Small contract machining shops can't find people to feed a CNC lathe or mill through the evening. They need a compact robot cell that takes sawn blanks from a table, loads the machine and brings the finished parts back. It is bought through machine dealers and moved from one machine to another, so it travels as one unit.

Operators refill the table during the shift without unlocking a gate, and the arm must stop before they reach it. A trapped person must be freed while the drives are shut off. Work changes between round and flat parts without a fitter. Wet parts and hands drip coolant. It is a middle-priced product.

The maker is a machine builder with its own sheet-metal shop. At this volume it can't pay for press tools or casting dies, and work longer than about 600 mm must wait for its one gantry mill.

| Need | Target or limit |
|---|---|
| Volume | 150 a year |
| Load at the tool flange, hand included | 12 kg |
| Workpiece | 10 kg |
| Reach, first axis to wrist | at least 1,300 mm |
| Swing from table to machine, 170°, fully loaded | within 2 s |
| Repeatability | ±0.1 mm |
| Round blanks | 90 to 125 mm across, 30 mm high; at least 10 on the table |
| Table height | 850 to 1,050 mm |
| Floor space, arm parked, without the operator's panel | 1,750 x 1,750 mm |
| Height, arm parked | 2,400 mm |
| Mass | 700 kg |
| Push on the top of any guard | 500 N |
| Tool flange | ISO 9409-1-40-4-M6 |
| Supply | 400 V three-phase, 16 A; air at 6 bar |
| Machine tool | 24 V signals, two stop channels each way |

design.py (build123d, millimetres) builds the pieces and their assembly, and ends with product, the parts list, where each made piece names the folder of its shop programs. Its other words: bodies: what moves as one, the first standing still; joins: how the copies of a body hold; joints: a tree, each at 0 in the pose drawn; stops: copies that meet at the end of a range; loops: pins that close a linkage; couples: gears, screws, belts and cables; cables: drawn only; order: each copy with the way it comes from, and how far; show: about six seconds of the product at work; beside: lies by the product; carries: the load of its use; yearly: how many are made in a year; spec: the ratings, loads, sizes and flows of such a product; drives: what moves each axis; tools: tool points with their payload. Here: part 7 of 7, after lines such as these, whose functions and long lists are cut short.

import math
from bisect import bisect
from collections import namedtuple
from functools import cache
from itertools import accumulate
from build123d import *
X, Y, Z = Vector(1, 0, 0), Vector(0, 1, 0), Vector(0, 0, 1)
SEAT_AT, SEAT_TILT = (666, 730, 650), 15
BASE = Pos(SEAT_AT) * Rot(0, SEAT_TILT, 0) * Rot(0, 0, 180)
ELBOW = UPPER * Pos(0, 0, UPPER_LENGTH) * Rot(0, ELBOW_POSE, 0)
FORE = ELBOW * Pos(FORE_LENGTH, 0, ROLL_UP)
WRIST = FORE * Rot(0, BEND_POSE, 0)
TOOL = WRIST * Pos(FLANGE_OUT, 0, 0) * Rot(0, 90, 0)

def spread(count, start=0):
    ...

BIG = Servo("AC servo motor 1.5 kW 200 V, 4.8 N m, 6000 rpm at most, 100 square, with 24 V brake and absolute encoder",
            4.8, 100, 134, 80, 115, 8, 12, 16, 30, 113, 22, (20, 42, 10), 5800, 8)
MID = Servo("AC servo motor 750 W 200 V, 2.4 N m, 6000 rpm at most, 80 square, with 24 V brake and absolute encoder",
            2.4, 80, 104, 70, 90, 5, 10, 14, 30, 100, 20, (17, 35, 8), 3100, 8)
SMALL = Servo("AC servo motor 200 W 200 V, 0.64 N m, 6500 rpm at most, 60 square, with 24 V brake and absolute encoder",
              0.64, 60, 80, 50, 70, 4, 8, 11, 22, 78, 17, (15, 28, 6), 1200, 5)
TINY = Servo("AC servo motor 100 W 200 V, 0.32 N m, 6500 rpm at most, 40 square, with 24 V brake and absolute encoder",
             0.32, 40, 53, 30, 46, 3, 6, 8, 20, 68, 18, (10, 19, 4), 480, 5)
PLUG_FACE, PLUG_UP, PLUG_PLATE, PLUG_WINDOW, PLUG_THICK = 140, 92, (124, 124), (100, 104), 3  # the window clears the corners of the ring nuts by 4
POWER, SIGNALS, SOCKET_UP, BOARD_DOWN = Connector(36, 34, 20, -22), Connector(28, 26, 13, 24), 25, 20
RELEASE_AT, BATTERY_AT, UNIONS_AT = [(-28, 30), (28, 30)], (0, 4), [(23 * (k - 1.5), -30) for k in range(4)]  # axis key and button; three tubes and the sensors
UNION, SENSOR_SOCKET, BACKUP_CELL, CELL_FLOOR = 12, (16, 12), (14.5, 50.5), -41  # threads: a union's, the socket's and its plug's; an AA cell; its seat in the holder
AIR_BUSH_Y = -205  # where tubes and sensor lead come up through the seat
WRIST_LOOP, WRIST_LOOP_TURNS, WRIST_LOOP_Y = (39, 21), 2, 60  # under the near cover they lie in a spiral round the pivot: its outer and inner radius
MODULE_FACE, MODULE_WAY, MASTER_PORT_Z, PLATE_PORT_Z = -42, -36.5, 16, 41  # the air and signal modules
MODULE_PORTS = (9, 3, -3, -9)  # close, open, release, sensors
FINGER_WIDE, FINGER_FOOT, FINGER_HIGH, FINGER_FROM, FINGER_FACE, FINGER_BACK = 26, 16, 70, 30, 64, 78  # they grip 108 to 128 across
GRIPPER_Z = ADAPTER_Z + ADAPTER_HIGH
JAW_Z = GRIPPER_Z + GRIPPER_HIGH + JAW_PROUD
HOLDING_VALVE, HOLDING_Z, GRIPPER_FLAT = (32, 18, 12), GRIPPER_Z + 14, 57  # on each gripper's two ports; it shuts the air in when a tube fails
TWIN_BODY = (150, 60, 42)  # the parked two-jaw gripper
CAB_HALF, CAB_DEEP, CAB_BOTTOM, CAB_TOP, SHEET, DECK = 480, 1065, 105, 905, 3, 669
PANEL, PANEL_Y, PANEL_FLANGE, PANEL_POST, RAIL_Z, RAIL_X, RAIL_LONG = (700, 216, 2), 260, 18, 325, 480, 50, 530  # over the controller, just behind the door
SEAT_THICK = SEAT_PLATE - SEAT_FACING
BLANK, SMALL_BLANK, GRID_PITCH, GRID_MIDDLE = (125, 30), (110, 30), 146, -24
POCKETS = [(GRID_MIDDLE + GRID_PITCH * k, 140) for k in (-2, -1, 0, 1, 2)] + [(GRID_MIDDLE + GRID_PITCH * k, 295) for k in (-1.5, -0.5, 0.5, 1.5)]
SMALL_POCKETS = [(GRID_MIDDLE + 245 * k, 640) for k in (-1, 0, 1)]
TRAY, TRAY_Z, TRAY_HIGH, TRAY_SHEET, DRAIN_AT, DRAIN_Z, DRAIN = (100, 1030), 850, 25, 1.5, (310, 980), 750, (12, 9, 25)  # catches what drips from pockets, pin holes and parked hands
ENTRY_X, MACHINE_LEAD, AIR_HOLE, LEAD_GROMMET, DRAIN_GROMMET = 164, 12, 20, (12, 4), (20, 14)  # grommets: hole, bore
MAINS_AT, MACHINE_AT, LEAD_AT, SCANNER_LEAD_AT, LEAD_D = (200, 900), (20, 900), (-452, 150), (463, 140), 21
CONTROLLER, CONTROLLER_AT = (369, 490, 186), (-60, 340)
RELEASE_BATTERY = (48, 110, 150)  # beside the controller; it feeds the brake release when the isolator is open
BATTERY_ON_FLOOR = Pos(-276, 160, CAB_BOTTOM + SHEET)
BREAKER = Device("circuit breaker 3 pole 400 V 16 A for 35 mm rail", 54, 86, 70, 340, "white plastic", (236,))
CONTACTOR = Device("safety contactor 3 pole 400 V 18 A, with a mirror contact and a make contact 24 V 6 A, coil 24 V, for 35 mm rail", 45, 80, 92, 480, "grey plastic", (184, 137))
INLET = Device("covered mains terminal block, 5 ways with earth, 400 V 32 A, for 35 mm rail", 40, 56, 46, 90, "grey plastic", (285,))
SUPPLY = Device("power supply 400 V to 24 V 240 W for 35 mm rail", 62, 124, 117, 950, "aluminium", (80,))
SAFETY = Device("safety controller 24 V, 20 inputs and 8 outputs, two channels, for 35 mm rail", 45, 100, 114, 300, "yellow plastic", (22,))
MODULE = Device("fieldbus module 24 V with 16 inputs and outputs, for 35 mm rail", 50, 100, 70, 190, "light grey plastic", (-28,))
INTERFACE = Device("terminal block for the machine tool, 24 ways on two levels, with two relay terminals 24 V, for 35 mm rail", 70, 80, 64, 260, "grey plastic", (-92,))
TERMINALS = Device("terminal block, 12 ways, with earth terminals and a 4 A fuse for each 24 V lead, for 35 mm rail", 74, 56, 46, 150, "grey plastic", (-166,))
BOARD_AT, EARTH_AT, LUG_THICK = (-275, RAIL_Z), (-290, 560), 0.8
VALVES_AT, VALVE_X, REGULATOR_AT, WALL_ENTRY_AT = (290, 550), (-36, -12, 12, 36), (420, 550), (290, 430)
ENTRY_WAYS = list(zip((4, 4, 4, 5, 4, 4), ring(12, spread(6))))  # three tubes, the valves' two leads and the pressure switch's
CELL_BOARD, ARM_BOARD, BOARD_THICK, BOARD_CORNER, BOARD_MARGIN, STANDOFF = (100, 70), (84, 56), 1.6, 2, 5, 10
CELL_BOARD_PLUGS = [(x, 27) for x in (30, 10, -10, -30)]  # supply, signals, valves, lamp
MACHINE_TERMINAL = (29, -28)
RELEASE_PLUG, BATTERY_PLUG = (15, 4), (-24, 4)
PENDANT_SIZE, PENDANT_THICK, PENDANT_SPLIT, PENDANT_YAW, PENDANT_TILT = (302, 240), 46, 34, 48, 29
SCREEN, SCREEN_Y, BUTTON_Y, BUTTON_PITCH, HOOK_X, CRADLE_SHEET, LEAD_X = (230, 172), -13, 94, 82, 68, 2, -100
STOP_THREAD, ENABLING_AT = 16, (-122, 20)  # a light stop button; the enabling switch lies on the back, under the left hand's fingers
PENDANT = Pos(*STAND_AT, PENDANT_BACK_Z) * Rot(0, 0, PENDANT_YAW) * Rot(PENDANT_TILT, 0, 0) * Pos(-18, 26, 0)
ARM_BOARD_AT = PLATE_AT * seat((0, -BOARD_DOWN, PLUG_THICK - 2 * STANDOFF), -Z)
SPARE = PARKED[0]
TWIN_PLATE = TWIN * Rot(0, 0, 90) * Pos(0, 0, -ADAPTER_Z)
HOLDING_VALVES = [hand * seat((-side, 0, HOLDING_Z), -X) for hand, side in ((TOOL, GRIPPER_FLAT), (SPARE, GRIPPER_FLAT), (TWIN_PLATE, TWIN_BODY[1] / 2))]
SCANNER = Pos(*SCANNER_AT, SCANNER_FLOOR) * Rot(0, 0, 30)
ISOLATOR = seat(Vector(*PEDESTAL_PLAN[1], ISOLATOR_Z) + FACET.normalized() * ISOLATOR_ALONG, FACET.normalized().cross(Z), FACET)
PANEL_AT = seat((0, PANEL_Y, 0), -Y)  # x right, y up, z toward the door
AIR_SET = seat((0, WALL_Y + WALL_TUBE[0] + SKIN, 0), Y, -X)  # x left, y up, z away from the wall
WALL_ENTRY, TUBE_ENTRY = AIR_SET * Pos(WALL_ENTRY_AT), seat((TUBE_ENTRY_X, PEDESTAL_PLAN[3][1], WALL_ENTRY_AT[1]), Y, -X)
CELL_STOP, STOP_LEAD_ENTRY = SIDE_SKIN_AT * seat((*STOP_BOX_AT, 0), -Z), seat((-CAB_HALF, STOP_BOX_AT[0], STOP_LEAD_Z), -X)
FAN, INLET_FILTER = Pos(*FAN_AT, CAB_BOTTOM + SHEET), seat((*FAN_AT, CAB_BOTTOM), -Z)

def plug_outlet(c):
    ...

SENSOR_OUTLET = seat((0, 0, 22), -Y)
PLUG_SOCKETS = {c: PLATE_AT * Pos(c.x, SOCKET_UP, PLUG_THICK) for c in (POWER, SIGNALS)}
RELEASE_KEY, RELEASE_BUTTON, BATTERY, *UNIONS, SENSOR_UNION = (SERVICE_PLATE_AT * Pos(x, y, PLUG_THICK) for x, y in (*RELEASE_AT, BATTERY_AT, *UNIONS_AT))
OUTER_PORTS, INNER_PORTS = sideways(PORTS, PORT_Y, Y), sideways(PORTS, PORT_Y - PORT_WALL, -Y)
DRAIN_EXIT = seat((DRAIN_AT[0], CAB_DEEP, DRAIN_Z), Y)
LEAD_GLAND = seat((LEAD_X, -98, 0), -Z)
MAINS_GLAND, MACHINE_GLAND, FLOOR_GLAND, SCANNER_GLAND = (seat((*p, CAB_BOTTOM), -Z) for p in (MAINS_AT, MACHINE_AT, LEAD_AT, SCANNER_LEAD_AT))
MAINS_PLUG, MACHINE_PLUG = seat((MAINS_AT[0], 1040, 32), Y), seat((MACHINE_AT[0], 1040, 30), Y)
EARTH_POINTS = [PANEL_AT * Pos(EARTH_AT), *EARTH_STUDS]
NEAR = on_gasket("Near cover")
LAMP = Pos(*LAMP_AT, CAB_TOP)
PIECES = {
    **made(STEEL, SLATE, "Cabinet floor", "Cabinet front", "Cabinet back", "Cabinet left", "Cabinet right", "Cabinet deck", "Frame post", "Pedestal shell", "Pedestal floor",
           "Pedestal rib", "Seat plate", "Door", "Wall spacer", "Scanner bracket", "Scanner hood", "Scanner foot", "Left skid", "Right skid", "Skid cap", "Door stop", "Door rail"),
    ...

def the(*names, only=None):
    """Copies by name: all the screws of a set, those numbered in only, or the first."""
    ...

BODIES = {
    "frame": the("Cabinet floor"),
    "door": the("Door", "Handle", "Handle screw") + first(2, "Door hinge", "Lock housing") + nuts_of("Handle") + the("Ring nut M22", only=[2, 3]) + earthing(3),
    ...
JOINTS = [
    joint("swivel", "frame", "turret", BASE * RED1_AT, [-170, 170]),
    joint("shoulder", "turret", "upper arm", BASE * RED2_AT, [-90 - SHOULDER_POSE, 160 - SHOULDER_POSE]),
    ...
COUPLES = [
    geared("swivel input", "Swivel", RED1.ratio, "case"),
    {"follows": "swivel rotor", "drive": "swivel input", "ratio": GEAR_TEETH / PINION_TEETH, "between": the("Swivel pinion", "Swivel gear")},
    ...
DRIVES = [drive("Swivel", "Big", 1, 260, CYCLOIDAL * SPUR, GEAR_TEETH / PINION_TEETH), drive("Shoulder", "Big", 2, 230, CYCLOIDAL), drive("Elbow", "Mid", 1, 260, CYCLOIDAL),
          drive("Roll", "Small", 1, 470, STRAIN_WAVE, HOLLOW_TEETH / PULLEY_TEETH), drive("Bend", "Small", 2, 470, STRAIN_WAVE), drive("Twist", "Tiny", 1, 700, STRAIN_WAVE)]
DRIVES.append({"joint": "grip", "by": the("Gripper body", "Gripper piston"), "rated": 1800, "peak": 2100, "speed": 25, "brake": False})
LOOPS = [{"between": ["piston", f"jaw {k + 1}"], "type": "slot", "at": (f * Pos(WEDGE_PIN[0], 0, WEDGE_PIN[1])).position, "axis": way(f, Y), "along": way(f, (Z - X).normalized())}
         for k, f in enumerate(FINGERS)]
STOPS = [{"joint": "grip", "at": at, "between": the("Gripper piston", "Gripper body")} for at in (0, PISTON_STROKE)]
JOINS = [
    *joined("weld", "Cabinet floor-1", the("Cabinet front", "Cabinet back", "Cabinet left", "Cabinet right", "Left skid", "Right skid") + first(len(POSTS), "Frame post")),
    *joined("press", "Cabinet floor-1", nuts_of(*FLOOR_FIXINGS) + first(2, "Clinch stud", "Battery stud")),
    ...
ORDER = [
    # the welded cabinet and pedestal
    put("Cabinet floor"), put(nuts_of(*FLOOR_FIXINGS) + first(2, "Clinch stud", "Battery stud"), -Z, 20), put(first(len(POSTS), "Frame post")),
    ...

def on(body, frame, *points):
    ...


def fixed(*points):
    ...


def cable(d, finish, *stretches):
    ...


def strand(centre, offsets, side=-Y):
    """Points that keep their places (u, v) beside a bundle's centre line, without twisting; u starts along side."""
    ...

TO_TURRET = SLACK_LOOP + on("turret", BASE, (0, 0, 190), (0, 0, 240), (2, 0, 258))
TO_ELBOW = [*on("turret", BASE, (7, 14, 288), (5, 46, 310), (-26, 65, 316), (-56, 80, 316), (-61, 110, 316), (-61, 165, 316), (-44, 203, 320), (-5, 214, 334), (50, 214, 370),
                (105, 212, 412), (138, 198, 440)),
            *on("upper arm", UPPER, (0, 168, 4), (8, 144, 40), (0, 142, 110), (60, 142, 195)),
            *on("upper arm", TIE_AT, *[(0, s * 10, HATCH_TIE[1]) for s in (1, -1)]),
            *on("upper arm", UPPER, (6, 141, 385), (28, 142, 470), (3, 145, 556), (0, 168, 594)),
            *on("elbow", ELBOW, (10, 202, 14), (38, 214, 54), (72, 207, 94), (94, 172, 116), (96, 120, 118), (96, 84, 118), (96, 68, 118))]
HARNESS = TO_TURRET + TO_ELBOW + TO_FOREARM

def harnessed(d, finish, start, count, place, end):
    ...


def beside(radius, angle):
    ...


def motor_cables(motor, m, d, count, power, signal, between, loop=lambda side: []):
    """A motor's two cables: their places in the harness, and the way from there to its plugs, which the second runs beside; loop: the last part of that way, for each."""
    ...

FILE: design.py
def wrist_loop(side):
    """The last motor's cables, one over the other, in a spiral that winds and unwinds as the wrist bends; then down through the pivot."""
    (outer, inner), count, y = WRIST_LOOP, 8 * WRIST_LOOP_TURNS, WRIST_LOOP_Y + 2.4 * side
    spiral = [beside(outer + (inner - outer) * k / count, 90 - 45 * k) for k in range(count + 1)]
    return (on("forearm", FORE, (-105, y, 14), (-60, y, 28), (-28, y, 36), *[(x, y, z) for x, z in spiral])
            + on("wrist", WRIST, (-9, y, 18), (6, y - 2, 16), (13 + side, y - 9, 5), (9 + side, y - 18, -4 - 2 * side), (-4, 31 + side, -4 - 3 * side),
                 (-17, 25, -4 * side), (-31, 23, -5 * side)))


def up_to_the_base(k):
    """From the pedestal through the seat's bush."""
    x, y = beside(4, 180 - 90 * k)
    return on("frame", BASE, *[(x, AIR_BUSH_Y + y, z) for z in (-60, -SEAT_THICK, 4)])


def to_the_forearm(k, d, finish, start, end):
    """An air tube or the sensors' cable: from its union on the service plate through the whole harness."""
    x, z = UNIONS_AT[k][0], PLUG_UP + UNIONS_AT[k][1] + 4.5 * (1.5 - k)
    inside = on("frame", BASE * (*UNIONS, SENSOR_UNION)[k], (0, 0, -start), (0, 0, -22))
    round_the_loop = on("frame", BASE, (x + 8, -101, z), (x / 2 + 40, -88, z + 2), (80, -68, z + 8), (101, -42, z + 18), (96, -18, 90 + 3 * k), (77, -20, 92 + 3 * k))
    return harnessed(d, finish, inside + round_the_loop, len(HARNESS), CORE[3 + k], end)


def from_the_valves(k):
    """A tube or lead from under the valve island, through the wall, along the cabinet's back and into the pedestal."""
    at, x, drop = ENTRY_WAYS[k][1].position, VALVE_PORT_X[k], VALVES_AT[1] - WALL_ENTRY_AT[1]
    start, end, y, z = WALL_ENTRY.position, TUBE_ENTRY.position, CAB_DEEP + 20, WALL_ENTRY_AT[1]
    bundle = fixed((start.X, start.Y + 8, z), (start.X, start.Y - 10, z), (start.X + 18, y + 30, z), (start.X + 90, y, z), (start.X + 200, y, z), (end.X - 180, y, z),
                   (end.X - 70, y - 2, z), (end.X - 12, end.Y + 50, z), (end.X, end.Y + 10, z), (end.X, end.Y - 14, z))
    return (on("frame", WALL_ENTRY, (x, drop - 40, 14), (x, drop - 56, 17), (at.X + x / 3, at.Y + 30, 40), (at.X, at.Y + 4, 28))
            + strand(bundle, [(at.X, -at.Y)] * len(bundle), -X))


def valve_lead(k):
    """It goes on through the pedestal's rib."""
    at = ENTRY_WAYS[k][1].position
    return from_the_valves(k) + on("frame", TUBE_ENTRY, (2 * at.X, 2 * at.Y, -110))


def valve_tube(k):
    x = UNIONS_AT[k][0]
    rise = on("frame", TUBE_ENTRY, (-8 - 5 * k, 14, -48 - 4 * k), (-24 - 5 * k, 80, -62))
    return cable(4, AIR_TUBE, from_the_valves(k), rise, up_to_the_base(k), on("frame", BASE, (x / 3, AIR_BUSH_Y + 2, 32), (0.85 * x, AIR_BUSH_Y + 20, 57)),
                 on("frame", BASE * UNIONS[k], (0, 0, 20), (0, 0, 4)))


def earth_lug(k, *points):
    return on("door" if k == 3 else "frame", EARTH_POINTS[k], (16, 0, 3), *points)


def terminal(device, side, across=0, k=0):
    """A way out of a rail device's upper (1) or lower (-1) terminals."""
    return on("frame", PANEL_AT, *[(device.places[k] + across, RAIL_Z + side * (device.high / 2 + out), 32) for out in (0, 14)])


def link(d, finish, start, end, *between):
    return cable(d, finish, start, fixed(*between), end[::-1])


def jumper(d, finish, start, end):
    """A lead between two terminals on the same side of the rail, in a bow before the panel."""
    (_, a), (_, b) = start[-1], end[-1]
    out = math.copysign(1, a.Z - RAIL_Z)
    span = abs(a.X - b.X)
    return link(d, finish, start, end, ((a.X + b.X) / 2, a.Y - span / 7, out * (max(out * a.Z, out * b.Z) + min(0.36 * span, 4 * d + 12))))


def controller_plug(z, y):
    x = CONTROLLER_AT[0] + CONTROLLER[0] / 2 + 20
    return fixed(*[(x + out, CONTROLLER_AT[1] + y, CAB_BOTTOM + SHEET + z) for out in (0, 50)])


def board_plug(k):
    return on("frame", PANEL_AT * Pos(BOARD_AT), *[(*CELL_BOARD_PLUGS[k], STANDOFF + out) for out in (0, 25)])


def gland_way(at, inward=40):
    return on("frame", at, (0, 0, 38), (0, 0, 24), (0, 0, -8), (0, 0, -inward))


def from_the_floor(plug, gland):
    """From a plug that lies behind the cabinet, up through its gland."""
    return on("frame", plug, (0, 0, 10), (0, 0, -60)) + on("frame", gland, (0, -44, 72), (0, -14, 61)) + gland_way(gland)


def coiled(k, d, finish, *start):
    """From a port of the forearm, coiled, to the coupling."""
    line = Spline([(FORE * Pos(p)).position for p in ((-236, 90, -2), (-170, 88, -42), (-100, 80, -76), (-36, 62, -88))])
    count, y = 4 * COIL_TURNS + 1, MODULE_PORTS[k]
    coil = strand([("forearm", line @ (n / (count - 1))) for n in range(count)], [beside(COIL_R, 90 * (n + k)) for n in range(count)])
    return cable(d, finish, on("forearm", NEAR * OUTER_PORTS[k], *start), coil,
                 on("hand", TOOL, (-10, 50 + 4 * k, -30), (-52 - 3 * k, 34, -26), (-68 - 2 * k, y + 4, 0), (-58, y, MASTER_PORT_Z - 1), (MODULE_FACE, y, MASTER_PORT_Z)))


def hand_lines(body, frame, valve, *sensors):
    """From a tool plate's module to the two ports of the holding valve in its gripper's side, and to its sensors."""
    z, high = PLATE_PORT_Z, HOLDING_VALVE[2]
    bow = min((frame.inverse() * valve).position.X - high, MODULE_FACE) - 22
    return [*[cable(4, AIR_TUBE, on(body, frame, (MODULE_FACE, y, z), (bow + 12, y, z + 1), (bow, y, z + 16)), on(body, valve, (y, 4, high + 10), (y, 4, high - 6)))
              for y in MODULE_PORTS[:2]],
            cable(3, MOTOR_LEAD, on(body, frame, (MODULE_WAY, -14, z), *sensors))]


VALVE_PORT_X = (35, 21, -7, -35, -21, 7)  # by their ways in the entry
SENSOR_BOX = [(-28, -34, PLATE_PORT_Z), (10, -42, PLATE_PORT_Z), (52, -18, PLATE_PORT_Z), (68, -2, PLATE_PORT_Z + 8), (70, 0, GRIPPER_Z - 4)]
COIL_R, COIL_TURNS = 11.5, 11
MOTOR_LEAD, SIGNAL_LEAD, POWER_LEAD, EARTH_LEAD, AIR_TUBE = "black rubber", "grey plastic", "orange plastic", "green plastic", "#1f4fae plastic"
BIG_COUNT, ELBOW_COUNT = len(TO_TURRET), len(TO_TURRET) + len(TO_ELBOW)
CORE = [beside(5.4, a) for a in spread(7)]  # places in the harness, round motor 5's cable, of all that goes on to the forearm
CABLES = [
    *motor_cables(1, BIG, 8, BIG_COUNT, beside(12, 0), beside(10.5, 45), on("turret", BASE, (-5, -2, 296), (-10, -1, 335))),
    *motor_cables(2, BIG, 8, BIG_COUNT, beside(12, 180), beside(10.5, 225),
                  on("turret", BASE, (28, -10, 292), (75, -12, 308), (122, -14, 328), (146, -16, 360), (150, -28, 386), (150, -56, 393))),
    *motor_cables(3, MID, 7, ELBOW_COUNT, beside(11.2, 90), beside(10, 130), on("elbow", ELBOW, (76, 42, 114), (52, 22, 102), (22, -8, 76), (4, -44, 52))),
    *motor_cables(4, SMALL, 5, ELBOW_COUNT, beside(10.4, 270), beside(10, 305), on("elbow", ELBOW, (108, 56, 112), (108, 42, 99))),
    *motor_cables(5, SMALL, 5, len(HARNESS), (0, 0), CORE[0], on("forearm", FORE, (-330, -16, -20), (-260, -14, 10), (-204, 2, 0), (-188, 12, 0))),
    *motor_cables(6, TINY, 5, len(HARNESS), CORE[1], CORE[2],
                  on("forearm", FORE, (-340, -8, 22), (-280, 20, 4), (-230, 50, 14), (-180, 57, 10)), wrist_loop),
    *[valve_tube(k) for k in range(3)],
    *[to_the_forearm(k, 4, AIR_TUBE, 6, on("forearm", NEAR * INNER_PORTS[k], (-22, 0, 44), (-3, 0, 28), (0, 0, 16), (0, 0, 6))) for k in range(3)],
    cable(3, MOTOR_LEAD, terminal(MODULE, -1, 20), fixed((20, 232, 362), (120, 330, 345), (330, 600, 400), (480, 740, 440), (610, 870, 455), (640, 928, 510)),
          up_to_the_base(3), on("frame", BASE, (10, AIR_BUSH_Y - 2, 14), (26, AIR_BUSH_Y + 22, 18)), on("frame", BASE * SENSOR_UNION * SENSOR_OUTLET, (0, 0, 28), (0, 0, 10))),
    to_the_forearm(3, 3, MOTOR_LEAD, 10, on("forearm", NEAR * OUTER_PORTS[3], (-22, 0, -50), (-2, 0, -28), (0, 0, -10), (0, 0, 4))),
    *[coiled(k, 4, AIR_TUBE, (8, 0, 11), (22, 0, 11), (52, 0, 15)) for k in range(3)], coiled(3, 3, MOTOR_LEAD, (0, 0, 4), (0, 0, 14), (12, 0, 26), (52, -6, 22)),
    *hand_lines("hand", TOOL, HOLDING_VALVES[0], *SENSOR_BOX), *hand_lines("frame", SPARE, HOLDING_VALVES[1], *SENSOR_BOX),
    *hand_lines("frame", TWIN_PLATE, HOLDING_VALVES[2], (-40, -30, PLATE_PORT_Z), (-52, -50, 56), (-46, -60, 76), (-TWIN_BODY[1] / 2, -60, 80)),
    cable(8, AIR_TUBE, fixed((-200, 1150, 4), (-360, 1190, 20), (-462, 1203, 150), (-496, 1207, 400), (-494, 1207, 515)),
          on("frame", AIR_SET, *[(REGULATOR_AT[0] + x, REGULATOR_AT[1], 28) for x in (44, 24)])),
    cable(8, AIR_TUBE, on("frame", AIR_SET, (REGULATOR_AT[0] - 24, REGULATOR_AT[1], 28), (VALVES_AT[0] + 48, VALVES_AT[1], 16))),
    cable(DRAIN_GROMMET[1], MOTOR_LEAD, fixed((*DRAIN_AT, TRAY_Z - DRAIN[2]), (*DRAIN_AT, 804), (DRAIN_AT[0], 996, 766)),
          on("frame", DRAIN_EXIT, (0, 0, -32), (0, 0, -8), (0, 0, 4)),
          fixed(*[(DRAIN_AT[0], y, z) for y, z in ((1100, 734), (1114, 690), (1108, 300), (1100, 80))])),  # the tray's drain
    # 400 V
    cable(12, MOTOR_LEAD, from_the_floor(MAINS_PLUG, MAINS_GLAND), fixed((220, 820, 310), (270, 420, 335), (280, 270, 335), (283, 230, 380)),
          terminal(INLET, -1)[::-1]),
    link(10, MOTOR_LEAD, terminal(INLET, 1), on("frame", ISOLATOR, (12, -14, -60), (12, -14, -110)),
         (312, 222, 560), (365, 258, 560), (395, 325, 555), (425, 362, 558), (465, 364, 562)),
    link(10, MOTOR_LEAD, on("frame", ISOLATOR, (12, 14, -60), (12, 14, -110)), terminal(BREAKER, 1),
         (465, 362, 596), (420, 350, 604), (385, 290, 612), (345, 226, 615), (272, 214, 596)),
    jumper(6, MOTOR_LEAD, terminal(BREAKER, -1, -12), terminal(CONTACTOR, -1)),
    jumper(6, MOTOR_LEAD, terminal(CONTACTOR, 1), terminal(CONTACTOR, 1, 0, 1)),
    link(10, MOTOR_LEAD, terminal(CONTACTOR, -1, 0, 1), controller_plug(140, 185), (150, 228, 370), (200, 290, 325), (250, 440, 285), (240, 510, 255)),
    jumper(5, MOTOR_LEAD, terminal(BREAKER, -1, 12), terminal(SUPPLY, -1, 20)),
    # earth
    link(4, EARTH_LEAD, terminal(INLET, -1, 14), earth_lug(1, (36, 0, 5), (62, 0, 30)), (298, 226, 370), (280, 330, 320), (385, 690, 220)),
    link(4, EARTH_LEAD, terminal(TERMINALS, 1, -28), earth_lug(0, (36, 0, 5), (66, -4, 20))),
    link(4, EARTH_LEAD, earth_lug(2, (36, 0, 5), (70, 0, 40)), earth_lug(3, (36, 0, 6), (80, 0, 28)), (-350, 106, 230), (-352, 112, 305), (-356, 76, 345)),
    link(3, EARTH_LEAD, earth_lug(4, (25, 0, 7), (30, -1, 24)), on("frame", BASE * PLUG_SOCKETS[POWER], (9, 10, -10), (9, 9, -26))),
    # to the arm
    *[link(c.lead, MOTOR_LEAD if k else POWER_LEAD, controller_plug(50 + 45 * k, 140),
           on("frame", BASE * socket * plug_outlet(c), (0, 0, 22), (0, 0, 48)) + on("frame", BASE, (ENTRY_X, c.x, 10), (ENTRY_X, c.x, -26), (ENTRY_X - 16, c.x, -90)),
           (340, 560, 260 + 40 * k), (462, SEAT_AT[1] - c.x, 470)) for k, (c, socket) in enumerate(PLUG_SOCKETS.items())],
    *[cable(5, MOTOR_LEAD, on("frame", BASE * PLUG_SOCKETS[SIGNALS], (6 * s, 0, -10), (6 * s, -2, -36)),
            on("frame", BASE * ARM_BOARD_AT, (22 * s + 12, -26, 40), (36 * s, -4, 26), (36 * s, 0, BOARD_THICK))) for s in (-1, 1)],
    # the brake release: its feed, the board's lead to key and button, and the link between these; the cell's lead
    link(4, SIGNAL_LEAD, terminal(TERMINALS, -1, -24), controller_plug(95, 128), (-170, 236, 352), (0, 330, 325), (190, 420, 310), (236, 455, 240)),
    link(4, SIGNAL_LEAD, terminal(TERMINALS, -1, -32), on("frame", BATTERY_ON_FLOOR, *[(0, -30, RELEASE_BATTERY[2] + out) for out in (0, 30)]),
         (-202, 186, 428), (-222, 150, 396), (-252, 130, 340)),
    link(6, MOTOR_LEAD, on("frame", BASE * ARM_BOARD_AT, *[(*RELEASE_PLUG, z) for z in (BOARD_THICK, 14)]), on("frame", BASE * RELEASE_KEY, (0, 0, -30), (0, 0, -44)),
         *[p for _, p in on("frame", BASE, (88, 6, 78), (74, -28, 108), (52, -58, 124), (-6, -72, 124))]),
    cable(3, MOTOR_LEAD, on("frame", BASE * RELEASE_KEY, (5, 0, -30), (12, 0, -44)), on("frame", BASE * RELEASE_BUTTON, (-10, 0, -44), (0, 0, -30))),
    cable(3, MOTOR_LEAD, on("frame", BASE * ARM_BOARD_AT, *[(*BATTERY_PLUG, z) for z in (BOARD_THICK, 20)]), on("frame", BASE, (78, 0, 116), (48, -52, 114), (16, -76, 102)),
          on("frame", BASE * BATTERY, (2, 0, CELL_FLOOR - 14), (0, 0, CELL_FLOOR - 3))),
    # 24 V and signals
    jumper(4, SIGNAL_LEAD, terminal(SUPPLY, 1), terminal(TERMINALS, 1, 30)),
    jumper(4, SIGNAL_LEAD, terminal(TERMINALS, 1, 18), terminal(SAFETY, 1, -16)),
    jumper(4, SIGNAL_LEAD, terminal(TERMINALS, -1, 30), terminal(MODULE, -1, -20)),
    link(4, SIGNAL_LEAD, terminal(TERMINALS, 1, -16), board_plug(0), (-196, 216, 538), (-226, 206, 528)),
    link(4, SIGNAL_LEAD, terminal(TERMINALS, -1, 18), on("frame", FAN, (40, 60, 14), (40, 100, 20)), (-120, 205, 370), (120, 200, 335), (262, 262, 200)),
    link(4, SIGNAL_LEAD, terminal(TERMINALS, -1, 6), controller_plug(140, -190), (-130, 190, 365), (130, 150, 335), (215, 150, 290)),
    link(6, SIGNAL_LEAD, terminal(MODULE, 1, -16), board_plug(1), (-90, 200, 575), (-240, 205, 560)),
    link(6, SIGNAL_LEAD, terminal(MODULE, -1, 8), controller_plug(95, -135), (10, 215, 360), (170, 215, 325), (235, 208, 245)),
    link(4, SIGNAL_LEAD, board_plug(3), on("frame", LAMP, *[(0, 0, -z) for z in (30, 120, 220, 238, 256)]), (-290, 215, 590), (-200, 290, 630), (200, 560, 620), (400, 690, 610)),
    link(5, SIGNAL_LEAD, board_plug(2), valve_lead(3), (-280, 195, 420), (-240, 240, 345), (0, 420, 335), (480, 770, 390), (575, 830, 420)),
    # the stop circuit: contactors' coils and mirror contacts, robot controller, brakes' supply, the valve that lets the hand be released, pressure switch, fixed stop, scanner
    *[jumper(5, SIGNAL_LEAD, terminal(SAFETY, 1, 14 - 10 * k), terminal(CONTACTOR, 1, 14, 1 - k)) for k in (0, 1)],
    link(8, SIGNAL_LEAD, terminal(SAFETY, -1, 16), controller_plug(140, -135), (60, 222, 360), (170, 222, 330), (228, 212, 282)),
    jumper(4, SIGNAL_LEAD, terminal(TERMINALS, 1, 6), terminal(CONTACTOR, 1, -15)),
    jumper(4, SIGNAL_LEAD, terminal(CONTACTOR, -1, -15), terminal(CONTACTOR, -1, -15, 1)),
    link(4, SIGNAL_LEAD, terminal(CONTACTOR, 1, -15, 1), controller_plug(140, -162), (130, 180, 560), (150, 140, 480), (205, 160, 330), (218, 174, 275)),
    link(4, SIGNAL_LEAD, terminal(SAFETY, -1, 8), valve_lead(4), (40, 232, 362), (130, 350, 340), (480, 760, 380), (575, 826, 408)),

    link(4, SIGNAL_LEAD, terminal(SAFETY, -1, -6), valve_lead(5), (28, 236, 356), (120, 356, 334), (480, 766, 372), (568, 830, 402)),
    cable(LEAD_GROMMET[1], SIGNAL_LEAD, on("frame", CELL_STOP, (0, 0, 6), (0, 0, -12)), on("frame", STOP_LEAD_ENTRY, (0, -160, 66), (0, -40, 50), (0, 0, 10), (0, 0, -12)),
          fixed((-420, 370, 540), (-385, 300, 420), (-350, 225, 350), (-250, 200, 335), (-40, 216, 350)), terminal(SAFETY, -1, -19)[::-1]),
    cable(8, MOTOR_LEAD, on("frame", SCANNER, (0, 51, 18), (0, 75, 18)), fixed((502, 30, 50), (496, 90, 40), (470, 130, 46)), gland_way(SCANNER_GLAND),
          fixed((420, 150, 250), (280, 180, 335), (70, 205, 360)), terminal(SAFETY, -1, 0)[::-1]),
    # the machine tool: its lead; its signals and the relay terminals' coils; the cell board's relays; the stop channels
    cable(MACHINE_LEAD, SIGNAL_LEAD, from_the_floor(MACHINE_PLUG, MACHINE_GLAND),
          fixed((0, 820, 310), (-70, 420, 335), (-88, 270, 335), (-91, 230, 378)), terminal(INTERFACE, -1)[::-1]),
    jumper(8, SIGNAL_LEAD, terminal(INTERFACE, 1, 10), terminal(MODULE, 1, 8)),
    link(6, SIGNAL_LEAD, terminal(INTERFACE, -1, -22), on("frame", PANEL_AT * Pos(BOARD_AT), *[(*MACHINE_TERMINAL, STANDOFF + out) for out in (0, 30)]),
         (-150, 200, 392), (-225, 190, 420)),
    jumper(6, SIGNAL_LEAD, terminal(INTERFACE, 1, -14), terminal(SAFETY, 1, -6)),
    # the pendant
    cable(LEAD_D, "#3a3b3e plastic", on("frame", PENDANT * LEAD_GLAND, (0, 0, 8), (0, 0, 34)),
          fixed((-704, -942, 750), (-722, -898, 598), (-736, -820, 367), (-725, -680, 136), (-670, -520, 14), (-563, -280, 11), (-493, -40, 11), (-484, 150, 11),
                (-490, 460, 11), (-488, 760, 11), (-400, 885, 11), (-200, 885, 11), (-90, 770, 11), (-90, 570, 11), (-200, 465, 11), (-360, 420, 11), (-436, 320, 11),
                (-452, 214, 11), (-452, 169, 30)), on("frame", FLOOR_GLAND, (0, 0, 30), (0, 0, 8))),
    *[link(d, SIGNAL_LEAD, on("frame", FLOOR_GLAND, *[(*beside(4, 120 * k), z) for z in (8, -40)]), end, (-400, 160 + 8 * k, 290), *between)
      for k, (d, end, *between) in enumerate(((6, terminal(SAFETY, -1, -12), (-250, 185, 345), (-30, 205, 360)), (5, terminal(TERMINALS, -1, -10), (-230, 205, 365)),
                                              (6, controller_plug(95, -175), (-250, 165, 330), (130, 130, 325), (232, 150, 255))))],
    *[cable(4, SIGNAL_LEAD, on("frame", PENDANT * LEAD_GLAND, *[(*beside(4.5, 60 * k), z) for z in (8, -8)]), on("frame", PENDANT, *points)) for k, points in enumerate((
        [(-104, -78, 17), (-98, 0, 12), (-102, 74, 16), (-BUTTON_PITCH - 7, BUTTON_Y, 22)], [(-112, -78, 20), (-120, -30, 24), (ENABLING_AT[0], ENABLING_AT[1] - 10, 24)],
        [(-94, -80, 16), (-76, -30, 10), (-40, 74, 12), (-10, BUTTON_Y, 20)],
        [(-88, -84, 16), (-56, -40, 10), (20, 70, 12), (BUTTON_PITCH - 10, BUTTON_Y, 20)],
        *[[(-84, -100, 15), (-66 + x, -88, 10), (-56 + x, -72, PENDANT_THICK - 24)] for x in (0, 24)]))],
]


def pose(seconds, *angles):
    return {"move": dict(zip(("swivel", "shoulder", "elbow", "roll", "bend", "twist"), angles)), "seconds": seconds}


SHOW = [pose(0.9, 6, -2.1, 26.7, 2, -24.6, 4.5), pose(0.6, 6.25, 5.57, 30.35, 2.62, -35.98, 3.97), {"move": {"grip": FINGER_FACE - SMALL_BLANK[0] / 2 - 0.2}, "seconds": 0.4},
        pose(0.3, 6.21, 4.06, 29.89, 2.49, -34.01, 4.08), pose(0.4, 6, -2.1, 26.7, 2, -24.6, 4.5), pose(0.9, 67, -6, -5, 14, 3, -27), pose(1.3, 170, 6, -2, 80, 20, -145),
        {"move": {"grip": 0}, "seconds": 0.4}, pose(1.3, 30, -5, 0, 0, 0, 0)]

FLOWS = [{"of": "air", "bar": 6, "in": (NEAR * inner * Pos(0, 0, 14)).position, "out": (NEAR * outer * Pos(16, 0, 11)).position, "bore": 2}
         for inner, outer in zip(INNER_PORTS[:3], OUTER_PORTS)]

product = {
    "name": "Machine-tending cell with a six-axis arm", "yearly": 150, "pieces": PIECES, "bodies": BODIES, "joins": JOINS, "joints": JOINTS, "couples": COUPLES,
    "loops": LOOPS, "stops": STOPS, "drives": DRIVES, "cables": CABLES, "order": ORDER, "show": SHOW, "beside": the("Stand foot"),
    "tools": [{"on": "Gripper body-1", "at": (TOOL * Pos(0, 0, JAW_Z + FINGER_HIGH - 10)).position, "payload_kg": 10}],
    "carries": [{"on": the("Table hood"), "newtons": 100 * len(POCKETS + SMALL_POCKETS)}],
    "spec": {"grams": 643000, "volts": 400, "watts": 2800, "mates": [["Tool flange-1", "PCD 40"]], "flows": FLOWS},
}
